A builder of 200 V class motor drives needs an electrolytic capacitor bank for one frame size. It sits between rectifier and inverter, smooths the DC bus and supplies the inverter's current pulses. It is an open sub-assembly in a locked, air-cooled cabinet, so it needs no finger guard. The drive already has a fuse, precharge and bleeder.

The bank stands on a flat, earthed steel chassis, which the customer will drill to suit for M4 screws driven from above. One main lead per pole arrives with an M6 cable lug. A bleeder or sensing pair arrives with M5 ring lugs. A service engineer must be able to replace a failed capacitor with hand tools.

This is a mid-priced industrial product: cost matters, but not ahead of service life. The maker is a power-capacitor firm with winding, machining, sheet and press work, and plastics and rubber moulding. Castings, extrusions, plating and standard hardware come from outside suppliers.

| Need | Target or limit |
|---|---|
| Yearly volume | 2,000 banks |
| Nominal capacitance | at least 26,000 µF |
| Bus voltage | 350 V continuous, rare peaks to 370 V |
| Ripple current, 120 Hz | 90 A |
| Cabinet air | -10 to +60 °C |
| Width x length x height | within 150 x 450 x 160 mm |
| Mass | at most 6 kg |
| Between poles, and live parts to earth | 5.5 mm through air, 6.3 mm over surfaces |
| Handling and transport shock | 10 g, any direction |

# The design

**What the bus asks for**

At 26,000 µF and 350 V the bank stores 1,600 J, so it needs pressure relief and sound insulation. The 90 A of ripple decides the heating. The 150 mm width decides the layout. I rate the capacitors at 350 V, with a 385 V surge rating to cover the rare peaks.

**Nine modest cans instead of four large ones**

I choose a can of 3,200 µF, 64.3 mm across its sleeve. Eight give 25,600 µF, just short; nine give 28,800 µF.

Four cans of 6,500 µF would also fit, in one row, each about 87 mm across. I estimate 30 mΩ for the small can and about 15 mΩ for the large one. At 90 A the small can loses 10² x 0.030 = 3 W, the large one 22.5² x 0.015 = 7.6 W. With 10 W/m²K on the side walls alone, the small can runs about 15 K above the air and the large one 28 K. In 60 °C air the large can passes an 85 °C rating, so it loses.

One row of nine at 80 mm pitch is over 700 mm long. Three rows of three are over 200 mm wide. Two rows of five places fit: 70 mm between rows and 80 mm along them. The spare tenth place gives room under the bars for two M5 take-off screws, put in from below. The auxiliary ring lugs go under their nuts.

**Four equal bars and two raised links**

Cables would need 18 lugged ends, and would leave the can tops free to move. A laminated pair of sheets has less inductance but needs large tools and bonded insulation. I take four flat copper bars, 15 x 2 mm, one along each line of terminals. The gap between neighbouring bars is 28.5 - 15 = 13.5 mm, so air insulates them.

Bars of the same pole must be joined across the other pole. A flat link just past the last terminals would put its M6 heads and washers, 5.6 mm deep, into the 6.6 mm between bar and can rim. That leaves 1 mm. So each bar turns up 36 mm at one end, and a 20 x 2 mm link stands on edge outside the raised ends. Its lower edge is 14 mm higher than the top of the opposite pole's bar, whose end it passes. All four bars are the same piece; one pole's are turned end for end.

At 90 A, the row of five cans sends 50 A through each of its bars. Beside a terminal hole 9.5 x 2 = 19 mm² remains, giving 2.6 A/mm². Bars and links are pierced and cropped from ETP copper strip of their own width, then tinned.

**Holding live cans on an earthed plate**

A stud on the can floor would need insulating from the chassis and a nut from below. A ring clamp needs neither. Each clamp is a 20 x 1 mm band of DC01 steel with two ears, two feet and two inward lips that carry the can.

Feet pointing across the rows would make the bank 2 x (35 + 47) = 164 mm wide. Feet straight along the rows would overlap their neighbours. I turn them 25° from the row line, into the gaps between cans. The ears also lie in those gaps, with screw heads facing outward for a straight driver.

About 70 N in the M4 screw gives 2 x 70 x (1 - e^(-0.3π)) = 85 N of grip, taking friction as 0.3, which also makes the band's pull fade towards its back. A can's share of the bank at 10 g is 5.0 x 98 / 9 = 54 N. The ears bend at 70 x 5.85 / 3.33 = 123 MPa; tightened much harder, they toe in. At this volume, 18,000 clamps a year pay for a progressive die, with the band rolled afterwards and zinc plating last.

**Inside the can**

Two foils and their papers are wound to 54 mm diameter and 75 mm length on an 8 mm core. At 0.25 mm a turn that is 92 turns, or about 9 m of foil. With a 3 mm paper margin at each end, 900 x 6.9 cm at 0.52 µF/cm² gives 3,200 µF. Three tabs per foil share the current.

The case is impact-extruded 3003 aluminium, with a 1 mm wall and a 3 mm floor. The rubber vent is meant to burst at about 0.9 MPa, an estimate. Taken as a simply supported plate, the floor then sees 1.24 x 0.9 x 30.75² / 3² = 117 MPa, against about 145 MPa yield in H14 temper. The slug goes in soft and the floor is worked less than the wall, so the floor's yield must be measured before release; a softer floor must be made thicker. A 2 mm floor would see 264 MPa.

The cover is phenolic, compression-moulded round its two terminals. A bead in the case carries it. The rim is curled under, so its round back squeezes a 2.5 mm EPDM ring by 0.6 mm. The cover's ribs stop the roll turning and press it onto the floor, which carries heat away.

The terminals are cold-headed 1050 aluminium. Their M5 screws enter 8.6 mm into 11 mm of thread. A PET sleeve and base disc separate the live case from clamp and chassis.

**What is bought**

Foil, paper and electrolyte come as stock. Sleeving, winding tape, screws, nuts, clinch nuts and washers are standard. Conical washers keep the bolted joints pressed as copper and aluminium settle.

**Building from the roll outward**

1. Wind the roll with its tabs, tape it and soak it.
2. Lay the cover, with its vent, upside down beside the roll, rivet the tabs to the terminals, then fold them.
3. Lower the element into the case, add the seal, press the cover down, bead and curl. Shrink the sleeve over the base disc and age the can under voltage.
4. Press a clinch nut into one ear of each clamp. Set the nine clamps, empty, on a jig with the chassis hole pattern and stand the cans in them.
5. Fit the take-off screws to two bars, lay on all four bars, start the terminal screws and bolt on the links.
6. Torque the terminals, then tighten the clamps last, once the bars have lined up the cans. Test and discharge.

On the drive, the clamps are screwed down empty, because the bars cover most of their feet. Cans, bars and links then drop in as one.

**Check against the brief**

| Target | Verdict |
|---|---|
| 2,000 a year, mid-priced | processes suit the volume; not costed |
| 26,000 µF | met by calculation: 28,800 µF nominal |
| 350 V, peaks 370 V | to be tested; rated 350 V, surge 385 V |
| 90 A ripple | to be tested; rated 90 A, 10 A a can |
| -10 to +60 °C | to be tested; about 15 K rise estimated at the can wall |
| Service life ahead of cost | not shown; the core temperature and an endurance run at 85 °C must give the hours |
| 150 x 450 x 160 mm | met: 136 x 408 x 143 mm, clamps tight |
| 6 kg | met: 5.0 kg |
| 5.5 mm air, 6.3 mm surface | air met: 13.5 mm between bare poles, 7 mm from a plus bar to the case metal under its sleeve; surface not yet shown: 7 mm at the base disc, the shortest path, leaves 0.7 mm for an off-centre disc and the sleeve's shrunk edge, whose tolerances must still be set |
| 10 g | to be tested; grip 85 N against 54 N |
| M6 and M5 lugs | met: 6.4 mm hole in each link (the bolt for the main lug is not supplied), two M5 take-off screws |
| M4 chassis screws from above | met, with the clamps empty |
| Can replaceable with hand tools | met: cans, bars and links lift out as one, and the clamps stay on the chassis |

**Weak spots I accept**

- Vent and closure need a burst test; the vent pressure rests on assumed rubber data. No can may ship until the vent is shown to open below 0.9 x 145 / 117 = 1.1 MPa, where an H14 floor would yield (lower if it measures softer), with the closure still holding; if it opens later, its crown must be thinned; the model still has the unthinned crown.
- Terminals and tabs are 1050, only 99.5 % pure. Purer aluminium forms a sounder oxide, so leakage current must be watched in ageing.
- The ageing and leakage-test station has still to be built, and no can may ship without it. I plan 80 places in a locked oven, for 18,000 / 250 = 72 cans a working day, with a resistor in series with each can. The cans stand overnight at 85 °C and 365 V, above their rating and below the surge. Cooled to 20 °C, each must leak less than 3 x √(3,200 x 350) = 3,200 µA, or 3.2 mA, after five minutes at 350 V, and is then discharged.
- The bars are bare and rely on the locked cabinet.

design.py (build123d, millimetres) builds the pieces and their assembly, and ends with product, the parts list, where each made piece names the folder of its shop programs. Its other words: joins: how the copies of a body hold; flexible: thin and springy; order: each copy with the way it comes from, and how far; stands: false if it is held, hung or bolted down; mounted: what a wall, door or bench holds; set: formed after fitting; part_of: the larger machine; yearly: how many are made in a year; spec: the ratings, loads, sizes and flows of such a product; tools: tool points with their payload; fills: oil, gas, sand, potting or vacuum in a vessel, not drawn.

FILE: design.py
from math import sqrt

from build123d import *

# Bank: two rows of five places along y, minus terminals toward -x, one place left empty
PLACES, PITCH, ROW_PITCH = 5, 80, 70
LEFT, RIGHT = -ROW_PITCH / 2, ROW_PITCH / 2
STATIONS = [(i - (PLACES - 1) / 2) * PITCH for i in range(PLACES)]
EMPTY = (RIGHT, STATIONS[1])

# Capacitor: standard screw-terminal can 64.3, two M5 terminals at 28.5
CAN_D, CASE_H, BEAD_DROP = 64.3, 98, 10
SLEEVE_OPEN_D, SLEEVE_DIP, COVER_SUNK = 46, 0.3, 1
BOSS_D, BOSS_H = 16, 5
TERMINAL_PITCH, TERMINAL_D, TERMINAL_PROUD = 28.5, 12, 3
SLEEVE_T, DISC_D, DISC_T = 0.4, 60, 0.5
WALL, FLOOR, FLOOR_R = 1, 3, 2  # the floor stays elastic until the vent has burst
FLOOR_PIN_L, FLOOR_PIN_TIP = 15, 6
BEAD, BEAD_R, CURL_R, CURL_TUCK = 2, 1.6, 1, 0.7  # the curl is rolled under: its round back bears on the seal
CASE_R = CAN_D / 2 - SLEEVE_T
ROOM_R = CASE_R - WALL
COVER_T, COVER_PLAY, DRAFT = 8, 0.25, 1
SIGN_Y, SIGN_L, SIGN_W, SIGN_H = 12, 5, 1.5, 0.4  # polarity signs
SEAL_D, SEAL_BORE, SEAL_T, SEAL_BITE = 61.2, 55, 2.5, 0.6  # slips into the case; the curl spreads it
SEAL_ROOM = 0.5  # inside the seal, for the rubber that the curl displaces
SEAL_DROP = 2 * (WALL + CURL_R) + SEAL_T - SEAL_BITE - COVER_SUNK
ROLL_D, ROLL_H, CORE_D = 54, 75, 8
HEAD_ROOM = CASE_H - COVER_SUNK - COVER_T - FLOOR - ROLL_H
RIB_L, RIB_T, RIB_ANGLE, PIN_L = 46, 3, 60, 20
RIB_BITE = 1  # the ribs sink into the winding's paper margin as the can is closed
ELECTROLYTE, SOAKED, SPARE = "glycol electrolyte", 0.07, 0.005  # litres in the winding, and free in the case
TAPE_W, TAPE_T = 25, 0.1
TERMINAL_L, THREAD_L, DRILLED_L = 17, 11, 13
COLLAR_FLATS, COLLAR_T, COLLAR_DROP = 15, 3, 10.5
STUB_D, STUB_HOLE, RIVET_D, RIVET_H = 5.2, 5.4, 7.5, 1.5
TABS, TAB_W, TAB_T, TAB_L, TAB_WASHER_T = 3, 10, 0.2, 70, 1  # tabs on each foil
TAB_OUT, TAB_IN, TAB_DROP, TAB_RETURN, TAB_BEND_R = 10, 9, 6, 8, 0.5  # their two folds, clear of the case
PACK = TABS * TAB_T
TAB_RADII = [sqrt(ROLL_D ** 2 - (ROLL_D ** 2 - CORE_D ** 2) * (k + 0.5) / TABS) / 2 for k in range(TABS)]  # evenly along the foil
VENT_Y, VENT_HOLE, VENT_SEAT, VENT_H = 16, 4, 7, 6
VENT_D, VENT_CROWN, VENT_FLANGE_D, VENT_FLANGE_T = 7.6, 0.8, 11, 1.5

# Busbars and links
COPPER_T, BAR_W, BAR_BEND_R = 2, 15, 2
BAR_TAIL, BAR_HEAD, RISER_H = STATIONS[0] - 10, STATIONS[-1] + 15, 36
LINK_W, LINK_L = 20, ROW_PITCH + BAR_W
BOLT_H = RISER_H - LINK_W / 2
M4_HOLE, M5_HOLE, M6_HOLE = 4.5, 5.5, 6.6
LUG_HOLE = 6.4  # for a cable lug M6

# Ring clamp; its angles count from the ears. Drawn tight with parallel ears, which toe in under the screw
CLAMP_T, CLAMP_BEND_R, CORNER_R = 1, 1, 1
BORE_R = CAN_D / 2
BAND_R = BORE_R + CLAMP_T
BAND_LOW, BAND_TOP = 14, 34
EAR_GAP, EAR_REACH, EAR_HOLE_R = 4, 44.5, 38.5  # the ears leave the clinch nut its edge distance
EAR_FACE, EAR_HOLE_Z = EAR_GAP / 2 + CLAMP_T, (BAND_LOW + BAND_TOP) / 2
EAR_SPRING = 4  # slackened, the ears stand so much further apart, and the can slides in the band
EAR_HOLE = 5.4  # either ear takes the M4 clinch nut
HEEL = CLAMP_BEND_R + CLAMP_T
LEG_LOW, LIP_ROUND, FOOT_ROUND = 2.5, 4, 5.5  # heights: the legs are flat up to the first, and round from the others
FOOT_ANGLE, FOOT_W, FOOT_REACH = 25, 12, 47
SLOT_R, SLOT_L = 40, 7  # for M4 chassis screws 80 apart
LIP_ANGLE, LIP_W = FOOT_ANGLE + 90, 14
LIP_L, LIP_HEEL_W = 7, 7  # the can sits on two lips
CLAMP_TURN = 90  # the screws lie square to the rows, in the gaps between the cans

# Fasteners
M4, M5, M6, M5_TAP_DRILL = 4, 5, 6, 4.2
PAN_HEAD = {M4: (8, 3.1), M5: (9.5, 3.7)}  # ISO 7045: across, high
NUT = {M5: (8, 4.7), M6: (10, 5.2)}  # ISO 4032: across flats, high
BOLT_HEAD = (10, 4)  # ISO 4017
CLINCH_D, CLINCH_H, CLINCH_SHANK = 7.9, 2, 0.9
WASHER = {M5: (5.3, 10, 1), M6: (6.4, 12, 1.6)}  # ISO 7089: bore, across, thick
CONE = {M5: (5.3, 11, 1.2), M6: (6.4, 14, 1.5)}  # DIN 6796: bore, across, thick
CONE_H, CONE_LAND = {M5: 1.4, M6: 1.7}, 0.8  # as tightened: height, and the flats that it bears on
TERMINAL_SCREW_L, TAKE_OFF_SCREW_L, LINK_BOLT_L = 12, 14, 16
CLAMP_SCREW_L = 12

# Heights in the bank
CAN_Z = CLAMP_T
CASE_Z = CAN_Z + SLEEVE_T + DISC_T
ROLL_Z = CASE_Z + FLOOR
COVER_Z = CASE_Z + CASE_H - COVER_SUNK
BAR_Z = COVER_Z + BOSS_H + TERMINAL_PROUD

UP = (Align.CENTER, Align.CENTER, Align.MIN)
DOWN = (Align.CENTER, Align.CENTER, Align.MAX)
OUTWARD = (Align.MIN, Align.CENTER)


def groove(r, z, depth):
    return (r, z - BEAD), (r - depth, z), (r, z + BEAD)


def cup(high):
    with BuildPart() as blank:  # impact-extruded: a thick floor with a pin that centres the winding, and a work-hardened wall
        Cylinder(CASE_R, high, align=UP)
        with Locations((0, 0, FLOOR)):
            Cylinder(ROOM_R, high, align=UP, mode=Mode.SUBTRACT)
        fillet(blank.edges().filter_by(GeomType.CIRCLE).sort_by(Axis.Z)[:2], FLOOR_R)
        with Locations((0, 0, FLOOR)):
            Cone(CORE_D / 2, FLOOR_PIN_TIP / 2, FLOOR_PIN_L, align=UP)
    return blank.part


def make_case():
    middle, rim = CASE_H / 2, CASE_H - WALL - CURL_R
    with BuildPart() as case:
        add(cup(middle))
        with BuildSketch(Plane.XZ):
            with Locations((ROOM_R - CURL_R, rim)):
                Circle(CURL_R + WALL)
                Circle(CURL_R, mode=Mode.SUBTRACT)
                with Locations((CURL_TUCK, 0)):
                    Rectangle(CURL_R + WALL, CURL_R + WALL, align=(Align.MIN, Align.MAX), mode=Mode.SUBTRACT)
            with BuildLine():
                FilletPolyline((ROOM_R, middle), *groove(ROOM_R, CASE_H - BEAD_DROP, BEAD), (ROOM_R, rim), radius=BEAD_R)
                offset(amount=WALL, side=Side.RIGHT)
            make_face()
        revolve(axis=Axis.Z)
    return case.part


def make_sleeve():
    top = DISC_T + CASE_H
    with BuildPart() as sleeve:
        with BuildSketch(Plane.XZ):
            with BuildLine():
                FilletPolyline((SLEEVE_OPEN_D / 2, 0), (CASE_R, 0), *groove(CASE_R, top - BEAD_DROP, SLEEVE_DIP),
                               (CASE_R, top), (SLEEVE_OPEN_D / 2, top), radius=CURL_R + WALL)
                offset(amount=SLEEVE_T, side=Side.RIGHT)
            make_face()
        revolve(axis=Axis.Z)
    return sleeve.part


def make_base_disc():
    with BuildPart() as disc:
        Cylinder(DISC_D / 2, DISC_T, align=UP)
    return disc.part


def ribs():
    with BuildPart() as cross:
        for angle in (-RIB_ANGLE, RIB_ANGLE):
            with BuildSketch(Plane.XY.offset(-COVER_T)):
                SlotOverall(RIB_L, RIB_T, rotation=angle)
            extrude(amount=-HEAD_ROOM - RIB_BITE, taper=DRAFT)
    return cross.part


def make_winding():
    with BuildPart() as roll:  # anode and cathode foil, parted by soaked paper, as one roll
        Cylinder(ROLL_D / 2, ROLL_H, align=UP)
        Hole(CORE_D / 2)
        with Locations(*[(side * r, 0, BAR_Z - TERMINAL_L - TAB_L - ROLL_Z) for side in (-1, 1) for r in TAB_RADII]):
            Box(TAB_T, TAB_W, TAB_L, align=UP, mode=Mode.SUBTRACT)  # cathode tabs toward -x, anode tabs toward +x
        with Locations((0, 0, COVER_Z - ROLL_Z)):
            add(ribs(), mode=Mode.SUBTRACT)  # wound with a flat end, and drawn as the cover dents it
    return roll.part


def tab_path(k):
    """Corners of a tab's middle line from the rivet into the roll, and its inside bend radii; tab 0 lies on the terminal."""
    over, under = k * TAB_T, (TABS - 1 - k) * TAB_T
    depth, entry = over + TAB_T / 2, TERMINAL_PITCH / 2 - TAB_RADII[k]
    out, back = depth - TAB_OUT, TAB_IN - PACK + depth
    first, second, third = -depth, depth - TAB_DROP - PACK, -TAB_RETURN - depth
    return ([(TAB_W / 2, first), (out, first), (out, second), (back, second), (back, third), (entry, third), (entry, -TAB_L)],
            [TAB_BEND_R + inside for inside in (under, under, over, over, 0)])


def make_tab(k):
    corners, radii = tab_path(k)
    ends = [corners[0], *[(Vector(a) + Vector(b)) / 2 for a, b in zip(corners[1:-2], corners[2:])], corners[-1]]
    with BuildPart() as tab:  # unfolded, it lets the cover lie beside the roll under the riveting press
        with BuildSketch(Plane.XZ):
            with BuildLine():
                for start, corner, end, r in zip(ends, corners[1:], ends[1:], radii):
                    FilletPolyline(start, corner, end, radius=r + TAB_T / 2)
            trace(line_width=TAB_T)
        extrude(amount=TAB_W / 2, both=True)
        Hole(STUB_HOLE / 2, PACK)
    return tab.part


def make_terminal():
    with BuildPart() as terminal:
        Cylinder(TERMINAL_D / 2, TERMINAL_L, align=DOWN)
        with BuildSketch(Plane.XY.offset(-COLLAR_DROP)):  # the buried hexagon takes pressure and screw torque
            RegularPolygon(COLLAR_FLATS / 2, 6, major_radius=False)
        extrude(amount=-COLLAR_T)
        with Locations((0, 0, -TERMINAL_L - PACK - TAB_WASHER_T)):
            Cylinder(STUB_D / 2, PACK + TAB_WASHER_T, align=UP)
            Cylinder(RIVET_D / 2, RIVET_H, align=DOWN)
        Hole(M5 / 2, THREAD_L)
        Hole(M5_TAP_DRILL / 2, DRILLED_L)
    return terminal.part


def vent_seat():
    with BuildPart() as seat:
        with BuildSketch(Plane((0, VENT_Y, -COVER_T))):
            Circle(VENT_SEAT / 2)
        extrude(amount=VENT_H, taper=DRAFT)
    return seat.part


def cover_outside():
    with BuildPart() as cover:
        with BuildSketch(Plane.XY.offset(-SEAL_DROP)):
            Circle(ROOM_R - COVER_PLAY)
        extrude(amount=SEAL_DROP - COVER_T, taper=DRAFT)
        seat = cover.edges().sort_by(Axis.Z)[0]
        chamfer(seat, seat.radius - (ROOM_R - BEAD + BEAD_DROP - COVER_SUNK - COVER_T))  # lies on the case's bead
        with BuildSketch(Plane.XY.offset(-SEAL_DROP)):
            Circle(SEAL_BORE / 2 - SEAL_ROOM)
        extrude(amount=SEAL_DROP, taper=DRAFT)
        with BuildSketch():
            with GridLocations(TERMINAL_PITCH, 0, 2, 1):
                Circle(BOSS_D / 2)
        extrude(amount=BOSS_H, taper=3 * DRAFT)
        fillet(cover.edges().group_by(Axis.Z)[-1], 0.5)
        with BuildSketch(Plane((0, SIGN_Y, 0))):  # minus and plus
            with GridLocations(TERMINAL_PITCH, 0, 2, 1):
                Rectangle(SIGN_L, SIGN_W)
            with Locations((TERMINAL_PITCH / 2, 0)):
                Rectangle(SIGN_W, SIGN_L)
        extrude(amount=SIGN_H)

        # The pin centres the winding; the ribs press it on the floor and keep it from turning
        add(ribs())
        with BuildSketch(Plane.XY.offset(-COVER_T)):
            Circle(CORE_D / 2)
        extrude(amount=-PIN_L, taper=DRAFT)
        fillet(cover.edges().sort_by(Axis.Z)[0], CORE_D / 4)

        add(vent_seat(), mode=Mode.SUBTRACT)
        with Locations((0, VENT_Y)):
            Hole(VENT_HOLE / 2)
    return cover.part


def make_cover():
    with BuildPart() as cover:
        add(cover_outside())
        with Locations(*INSERTS):
            add(make_terminal(), mode=Mode.SUBTRACT)
            Hole(TERMINAL_D / 2, TERMINAL_L)
    return cover.part


def make_vent():
    with BuildPart() as vent:  # 50 Shore A: the crown is sized to burst at about 0.9 MPa
        Cylinder(VENT_D / 2, VENT_H, align=UP)
        chamfer(vent.edges().sort_by(Axis.Z)[-1], 0.5)
        Cylinder(VENT_FLANGE_D / 2, VENT_FLANGE_T, align=DOWN)
        with Locations((0, 0, VENT_H - VENT_CROWN)):
            Cylinder(VENT_HOLE / 2, VENT_H + VENT_FLANGE_T, align=DOWN, mode=Mode.SUBTRACT)
    return vent.part


def make_rim_seal():
    return make_washer(SEAL_BORE, SEAL_D, SEAL_T)


def make_tab_washer():
    return make_washer(STUB_HOLE, TAB_W, TAB_WASHER_T)


def make_busbar():
    with BuildPart() as bar:
        with BuildSketch(Plane.YZ):
            with BuildLine():
                FilletPolyline((BAR_TAIL, 0), (BAR_HEAD, 0), (BAR_HEAD, RISER_H), radius=BAR_BEND_R + COPPER_T)
                offset(amount=COPPER_T, side=Side.LEFT)
            make_face()
        extrude(amount=BAR_W / 2, both=True)
        with Locations(*[(0, y) for y in STATIONS]):
            Hole(M5_HOLE / 2)
        with Locations(Plane((0, BAR_HEAD, BOLT_H), z_dir=(0, 1, 0))):
            Hole(M6_HOLE / 2)
    return bar.part


def make_end_link():
    with BuildPart() as link:
        Box(LINK_L, LINK_W, COPPER_T, align=UP)
        with GridLocations(ROW_PITCH, 0, 2, 1):
            Hole(M6_HOLE / 2)
        Hole(LUG_HOLE / 2)
    return link.part


def leg_section(width):
    with BuildSketch() as leg:
        Circle(BAND_R)
        Circle(BORE_R, mode=Mode.SUBTRACT)
        Rectangle(FOOT_REACH, width, rotation=180, align=OUTWARD, mode=Mode.INTERSECT)
    return leg.sketch


def make_ring_clamp():
    with BuildPart() as clamp:
        # Band and ears
        with BuildSketch(Plane.XY.offset(BAND_LOW)) as band:
            Circle(BAND_R)
            Rectangle(EAR_REACH, 2 * EAR_FACE, align=OUTWARD)
            Circle(BORE_R, mode=Mode.SUBTRACT)
            Rectangle(EAR_REACH, EAR_GAP, align=OUTWARD, mode=Mode.SUBTRACT)
            inside, outside = band.vertices().group_by(Axis.X)[-3:-1]
            fillet(outside, CLAMP_BEND_R)
            fillet([band.vertices().sort_by_distance(corner)[0] for corner in inside], HEEL)
        extrude(amount=BAND_TOP - BAND_LOW)
        fillet(clamp.edges().filter_by(Axis.Y).group_by(Axis.X)[-1], CORNER_R)
        with Locations(Plane((EAR_HOLE_R, 0, EAR_HOLE_Z), z_dir=(0, 1, 0))):
            Hole(EAR_HOLE / 2)

        # Four legs, round at the band and flat at the heel: two turn out as feet, two turn in as lips
        for first, width, heel_w, low, back, tip in (
                (FOOT_ANGLE, FOOT_W, FOOT_W, FOOT_ROUND, BORE_R, FOOT_REACH - FOOT_W / 2),
                (LIP_ANGLE, LIP_W, LIP_HEEL_W, LIP_ROUND, BAND_R, BAND_R - LIP_L)):
            front = BORE_R + BAND_R - back
            for angle in (first, first + 180):
                floor = Plane.XY.rotated((0, 0, angle))
                extrude(floor.offset(low) * leg_section(width), amount=BAND_LOW - low)
                with BuildSketch(floor.offset(low)):
                    add(leg_section(heel_w))
                with BuildSketch(floor.offset(LEG_LOW)), Locations((-BAND_R, 0)):
                    Rectangle(CLAMP_T, heel_w, align=OUTWARD)
                loft(ruled=True)
                with BuildSketch(Plane.XZ.rotated((0, 0, angle + 180))):
                    with BuildLine():
                        FilletPolyline((back, LEG_LOW), (back, 0), (tip, 0), radius=HEEL)
                        FilletPolyline((front, LEG_LOW), (front, CLAMP_T), (tip, CLAMP_T), radius=CLAMP_BEND_R)
                        Line((back, LEG_LOW), (front, LEG_LOW))
                        Line((tip, 0), (tip, CLAMP_T))
                    make_face()
                extrude(amount=heel_w / 2, both=True)
        fillet(clamp.edges().filter_by(Axis.Z).sort_by_distance((0, 0, 0))[:4], CORNER_R)

        # Round toes and slots
        with PolarLocations(FOOT_REACH - FOOT_W / 2, 2, FOOT_ANGLE):
            Cylinder(FOOT_W / 2, CLAMP_T, align=UP)
        with BuildSketch():
            with PolarLocations(SLOT_R, 2, FOOT_ANGLE):
                SlotOverall(SLOT_L, M4_HOLE)
        extrude(amount=CLAMP_T, mode=Mode.SUBTRACT)
    return clamp.part


def make_pan_screw(d, length):
    across, high = PAN_HEAD[d]
    with BuildPart() as screw:
        Cylinder(across / 2, high, align=UP)
        fillet(screw.edges().sort_by(Axis.Z)[-1], 0.6 * high)
        Cylinder(d / 2, length, align=DOWN)
        chamfer(screw.edges().sort_by(Axis.Z)[0], 0.12 * d)
        for plane in (Plane.XZ, Plane.YZ):  # cross recess
            with BuildSketch(plane):
                Polygon((-d / 2, high), (-d / 8, high / 3), (d / 8, high / 3), (d / 2, high), align=None)
            extrude(amount=d / 10, both=True, mode=Mode.SUBTRACT)
    return screw.part


def hexagon(flats, high):
    with BuildPart() as blank:
        with BuildSketch():
            RegularPolygon(flats / 2, 6, major_radius=False, rotation=30)
        extrude(amount=high)
        with BuildSketch(Plane.XZ) as crown:
            Rectangle(0.6 * flats, high, align=Align.MIN)
            chamfer(crown.vertices().group_by(Axis.X)[-1], 0.11 * flats)
        revolve(axis=Axis.Z, mode=Mode.INTERSECT)
    return blank.part


def make_nut(d):
    with BuildPart() as nut:
        add(hexagon(*NUT[d]))
        Hole(d / 2)
    return nut.part


def make_clamp_nut():
    with BuildPart() as nut:
        Cylinder(CLINCH_D / 2, CLINCH_H, align=UP)
        Cylinder(EAR_HOLE / 2, CLINCH_SHANK, align=DOWN)
        Hole(M4 / 2)
    return nut.part


def make_link_bolt():
    with BuildPart() as bolt:
        add(hexagon(*BOLT_HEAD))
        Cylinder(M6 / 2, LINK_BOLT_L, align=DOWN)
        chamfer(bolt.edges().sort_by(Axis.Z)[0], 0.6)
    return bolt.part


def make_washer(bore, outside, thick):
    with BuildPart() as washer:
        Cylinder(outside / 2, thick, align=UP)
        Hole(bore / 2)
    return washer.part


def make_spring_washer(d):
    bore, across, thick = CONE[d]
    inner, outer, high = bore / 2, across / 2, CONE_H[d]
    with BuildPart() as washer:
        with BuildSketch(Plane.XZ):
            Polygon((inner, high - thick), (outer - CONE_LAND, 0), (outer, 0),
                    (outer, thick), (inner + CONE_LAND, high), (inner, high), align=None)
        revolve(axis=Axis.Z)
    return washer.part


CANS = [Pos(x, y) for x in (LEFT, RIGHT) for y in STATIONS if (x, y) != EMPTY]
POLES = [Pos(-TERMINAL_PITCH / 2, 0, BAR_Z), Pos(TERMINAL_PITCH / 2, 0, BAR_Z) * Rot(Z=180)]  # minus, plus
INSERTS = [Pos(Z=-COVER_Z) * pole for pole in POLES]
TERMINALS = [at * pole for at in CANS for pole in POLES]
TAKE_OFFS = [Pos(*EMPTY) * pole for pole in POLES]
CLAMPS = [at * Rot(Z=CLAMP_TURN) for at in CANS]
EARS = [at * Pos(EAR_HOLE_R, 0, EAR_HOLE_Z) * Rot(X=90 if at.position.X > 0 else -90) for at in CLAMPS]  # heads outward
LINKS = [pole * Pos(0, BAR_HEAD, BOLT_H) * Rot(X=-90) for pole in POLES]
LAPS = [at * Pos(x, 0) for at in LINKS for x in (LEFT, RIGHT)]

if __name__ == "__main__":
    case, sleeve, disc = make_case(), make_sleeve(), make_base_disc()
    cover, terminal, vent, seal = make_cover(), make_terminal(), make_vent(), make_rim_seal()
    winding, tab_washer = make_winding(), make_tab_washer()
    outer_tab, middle_tab, inner_tab = map(make_tab, range(TABS))
    tape = make_washer(ROLL_D, ROLL_D + 2 * TAPE_T, TAPE_W)
    clamp, busbar, link, bolt = make_ring_clamp(), make_busbar(), make_end_link(), make_link_bolt()
    clamp_screw, clamp_nut = make_pan_screw(M4, CLAMP_SCREW_L), make_clamp_nut()
    terminal_screw = make_pan_screw(M5, TERMINAL_SCREW_L)
    take_off_screw = make_pan_screw(M5, TAKE_OFF_SCREW_L)
    washer5, spring5, nut5 = make_washer(*WASHER[M5]), make_spring_washer(M5), make_nut(M5)
    washer6, spring6, nut6 = make_washer(*WASHER[M6]), make_spring_washer(M6), make_nut(M6)
    assembly = Compound(children=[
        *[at * clamp for at in CLAMPS],  # Ring clamp
        *[at * Pos(Z=EAR_FACE) * clamp_screw for at in EARS],  # Clamp screw
        *[at * Pos(Z=-EAR_FACE) * Rot(X=180) * clamp_nut for at in EARS],  # Clamp nut
        *[at * Pos(Z=CASE_Z - DISC_T) * sleeve for at in CANS],  # Sleeve
        *[at * Pos(Z=CASE_Z - DISC_T) * disc for at in CANS],  # Base disc
        *[at * Pos(Z=CASE_Z) * case for at in CANS],  # Case
        *[at * Pos(Z=ROLL_Z) * winding for at in CANS],  # Winding
        *[at * Pos(Z=ROLL_Z + (ROLL_H - TAPE_W) / 2) * tape for at in CANS],  # Winding tape
        *[at * Pos(Z=COVER_Z) * cover for at in CANS],  # Cover
        *[at * Pos(Z=COVER_Z - SEAL_DROP) * seal for at in CANS],  # Rim seal
        *[at * Pos(0, VENT_Y, COVER_Z - COVER_T) * vent for at in CANS],  # Vent
        *[at * terminal for at in TERMINALS],  # Terminal
        *[at * Pos(Z=-TERMINAL_L) * outer_tab for at in TERMINALS],  # Outer tab
        *[at * Pos(Z=-TERMINAL_L) * middle_tab for at in TERMINALS],  # Tab
        *[at * Pos(Z=-TERMINAL_L) * inner_tab for at in TERMINALS],  # Inner tab
        *[at * Pos(Z=-TERMINAL_L - PACK - TAB_WASHER_T) * tab_washer for at in TERMINALS],  # Tab washer
        *[Pos(x, 0) * pole * busbar for x in (LEFT, RIGHT) for pole in POLES],  # Busbar
        *[at * Pos(Z=COPPER_T) * spring5 for at in TERMINALS + TAKE_OFFS],  # Spring washer M5
        *[at * Pos(Z=COPPER_T + CONE_H[M5]) * terminal_screw for at in TERMINALS],  # Terminal screw
        *[at * Rot(X=180) * washer5 for at in TAKE_OFFS],  # Washer M5
        *[at * Pos(Z=-WASHER[M5][2]) * Rot(X=180) * take_off_screw for at in TAKE_OFFS],  # Take-off screw
        *[at * Pos(Z=COPPER_T + CONE_H[M5]) * nut5 for at in TAKE_OFFS],  # Take-off nut
        *[at * link for at in LINKS],  # End link
        *[at * Pos(Z=-COPPER_T) * Rot(X=180) * washer6 for at in LAPS],  # Washer M6
        *[at * Pos(Z=-COPPER_T - WASHER[M6][2]) * Rot(X=180) * bolt for at in LAPS],  # Link bolt
        *[at * Pos(Z=COPPER_T) * spring6 for at in LAPS],  # Spring washer M6
        *[at * Pos(Z=COPPER_T + CONE_H[M6]) * nut6 for at in LAPS],  # Link nut
    ])


def copies(piece, numbers):
    return [f"{piece}-{n}" for n in numbers]


def put(piece, numbers, way, travel=20):
    return {"put": copies(piece, numbers), "from": list(way), "travel": travel}


def can_joins(n):
    joins = [("Ring clamp", "Sleeve", "clamp"), ("Clamp nut", "Ring clamp", "press"), ("Case", "Cover", "crimp"),
             ("Vent", "Cover", "press"), ("Winding tape", "Winding", "glue")]
    for one, other, how in joins:
        yield [f"{one}-{n}", f"{other}-{n}", how]
    for k in (2 * n - 1, 2 * n):
        yield [f"Cover-{n}", f"Terminal-{k}", "overmould"]
        yield [f"Terminal-{k}", f"Tab washer-{k}", "stake"]
        for tab in TAB_NAMES:
            yield [f"{tab}-{k}", f"Winding-{n}", "weld"]  # cold-welded to its foil on the winder


def can_steps(n):
    pair = (2 * n - 1, 2 * n)
    return [
        {"group": f"roll {n}", "steps": [
            {"put": [f"Winding-{n}"]}, *[put(tab, pair, ABOVE, TAB_L) for tab in TAB_NAMES],  # wound in with their foils
            {"put": [f"Winding tape-{n}"], "in_place": "wound"}]},
        {"group": f"element {n}", "steps": [
            {"put": copies("Terminal", pair)}, put("Cover", [n], ABOVE, 60),  # the cover is moulded round them
            put("Vent", [n], BELOW), {"put": [f"@roll {n}"], "from": BELOW, "travel": 30},
            # The stubs are riveted along their axes with the cover beside the roll; the tabs are folded only then
            *[{"put": [f"Tab washer-{k}"], "path": [[0, 0, PACK + TAB_WASHER_T - TAB_DROP], [0, -TAB_W - 0.5, 0], [side * ROLL_D / 2, 0, 0]]}
              for k, side in zip(pair, (-1, 1))]]},
        {"group": f"can {n}", "steps": [
            {"put": [f"Case-{n}"]}, {"put": [f"@element {n}"], "from": ABOVE, "travel": 110},
            put("Rim seal", [n], ABOVE), put("Base disc", [n], BELOW),
            {"put": [f"Sleeve-{n}"], "in_place": "shrunk"}]},  # heated on with its stripe to minus; the can is then aged under voltage
        {"group": f"clamp {n}", "steps": [{"put": [f"Ring clamp-{n}"]}, put("Clamp nut", [n], -EARS[n - 1].z_axis.direction)]}]


def bar_with_take_off(n):
    return {"group": f"bar {n + 2}", "steps": [
        {"put": [f"Busbar-{n + 2}"]}, put("Washer M5", [n], BELOW), put("Take-off screw", [n], BELOW),
        put("Spring washer M5", [len(TERMINALS) + n], ABOVE), put("Take-off nut", [n], ABOVE)]}


def link_steps(n):
    out, laps = LINKS[n - 1].z_axis.direction, (2 * n - 1, 2 * n)
    return [put("Washer M6", laps, -out), put("Link bolt", laps, -out), put("End link", [n], out),
            put("Spring washer M6", laps, out), put("Link nut", laps, out)]


ABOVE, BELOW = [0, 0, 1], [0, 0, -1]
EACH_CAN, EACH_TERMINAL = range(1, len(CANS) + 1), range(1, len(TERMINALS) + 1)
END_CANS = (1, PLACES, PLACES + 1, len(CANS))
TAB_NAMES = ("Inner tab", "Tab", "Outer tab")
PLATED, TINNED = "#c4b66e zinc steel", "#b4b792 tin"  # yellow-passivated zinc, matt tin

product = {
    "name": "Electrolytic capacitor bank, 9 x 3200 uF, 350 V",
    "yearly": 2000,
    "part_of": "motor drive",
    "pieces": {
        "Ring clamp": {"folder": "ring_clamp", "material": "steel DC01", "finish": PLATED},
        "Busbar": {"folder": "busbar", "material": "copper ETP", "finish": TINNED},
        "End link": {"folder": "end_link", "material": "copper ETP", "finish": TINNED},
        "Case": {"folder": "case", "material": "aluminium 3003-H14", "finish": "aluminium", "set": True},
        "Sleeve": {"bought": "PET heat-shrink sleeving with minus stripe, 0.4 wall", "material": "PET", "finish": "#2f72dc plastic", "grams": 12, "flexible": True},
        "Base disc": {"folder": "base_disc", "material": "PET", "finish": "black plastic"},
        "Winding": {"folder": "winding", "material": "aluminium winding", "finish": "#c9b88e plastic"},
        "Cover": {"folder": "cover", "material": "bakelite", "finish": "black plastic"},
        "Rim seal": {"folder": "rim_seal", "material": "rubber EPDM", "finish": "black rubber"},
        "Vent": {"folder": "vent", "material": "rubber EPDM", "finish": "black rubber"},
        "Terminal": {"folder": "terminal", "material": "aluminium 1050-H14", "finish": "aluminium", "set": True, "threads": [
            {"male": False, "d": M5, "pitch": 0.8, "from": [0, 0, 0], "to": [0, 0, -THREAD_L]}]},
        **{tab: {"folder": tab.lower().replace(" ", "_"), "material": "aluminium 1050-H14", "finish": "aluminium", "flexible": True}
           for tab in TAB_NAMES},  # pliable, not springy
        "Tab washer": {"folder": "tab_washer", "material": "aluminium 1050-H14", "finish": "aluminium"},
        "Winding tape": {"bought": "polyester adhesive tape 25 wide", "material": "PET", "finish": "white plastic", "grams": 0.4, "flexible": True},
        "Clamp screw": {"bought": f"ISO7045 M4x{CLAMP_SCREW_L}", "finish": PLATED},
        "Clamp nut": {"bought": "CLINCH M4", "finish": PLATED},
        "Terminal screw": {"bought": f"ISO7045 M5x{TERMINAL_SCREW_L}", "finish": PLATED},
        "Take-off screw": {"bought": f"ISO7045 M5x{TAKE_OFF_SCREW_L}", "finish": PLATED},
        "Take-off nut": {"bought": "ISO4032 M5", "finish": PLATED},
        "Washer M5": {"bought": "ISO7089 M5", "finish": PLATED},
        "Spring washer M5": {"bought": "DIN6796 M5 conical spring washer, 1.55 high when free", "material": "spring steel", "finish": PLATED, "grams": 0.7},
        "Link bolt": {"bought": f"ISO4017 M6x{LINK_BOLT_L}", "finish": PLATED},
        "Link nut": {"bought": "ISO4032 M6", "finish": PLATED},
        "Washer M6": {"bought": "ISO7089 M6", "finish": PLATED},
        "Spring washer M6": {"bought": "DIN6796 M6 conical spring washer, 2 high when free", "material": "spring steel", "finish": PLATED, "grams": 1.4},
    },
    "joins": [join for n in EACH_CAN for join in can_joins(n)],
    "fills": [{"in": f"Case-{n}", "of": ELECTROLYTE, "litres": SPARE} for n in EACH_CAN],
    "order": [
        *[step for n in EACH_CAN for step in can_steps(n)],
        bar_with_take_off(1), bar_with_take_off(2),
        {"put": [f"@clamp {n}" for n in EACH_CAN]},  # empty, on a jig with the chassis's hole pattern
        {"put": [f"@can {n}" for n in EACH_CAN], "from": ABOVE, "travel": 50},
        {"put": ["Busbar-1", "Busbar-2", "@bar 3", "@bar 4"], "from": ABOVE, "travel": 20},
        put("Spring washer M5", EACH_TERMINAL, ABOVE), put("Terminal screw", EACH_TERMINAL, ABOVE),
        *link_steps(1), *link_steps(2),
        *[put("Clamp screw", [n], at.z_axis.direction, 40) for n, at in enumerate(EARS, 1)],  # last, once the bars have lined the cans up; locked with lacquer
    ],
    # The empty clamps are screwed to the drive's earthed chassis and stay there; cans, bars and links go in and out as one
    "stands": False,
    "mounted": copies("Ring clamp", EACH_CAN),
    # Guard, fuse, precharge and bleeder belong to the drive
    "spec": {"volts": 350, "amps": 90, "ka": 25, "watts_lost": 28, "cooling": "air", "ip": 0, "grams": 5000,
             "mates": [*[[f"End link-{n}", "lug M6", (at * Pos(Z=COPPER_T)).position, at.z_axis.direction] for n, at in enumerate(LINKS, 1)],
                       ["Ring clamp-1", f"holes {2 * SLOT_R}"]],
             "swap": {"pull": ABOVE, "grip": copies("Sleeve", END_CANS), "release": copies("Clamp screw", EACH_CAN),
                      "live": False, "tools": True}},
}
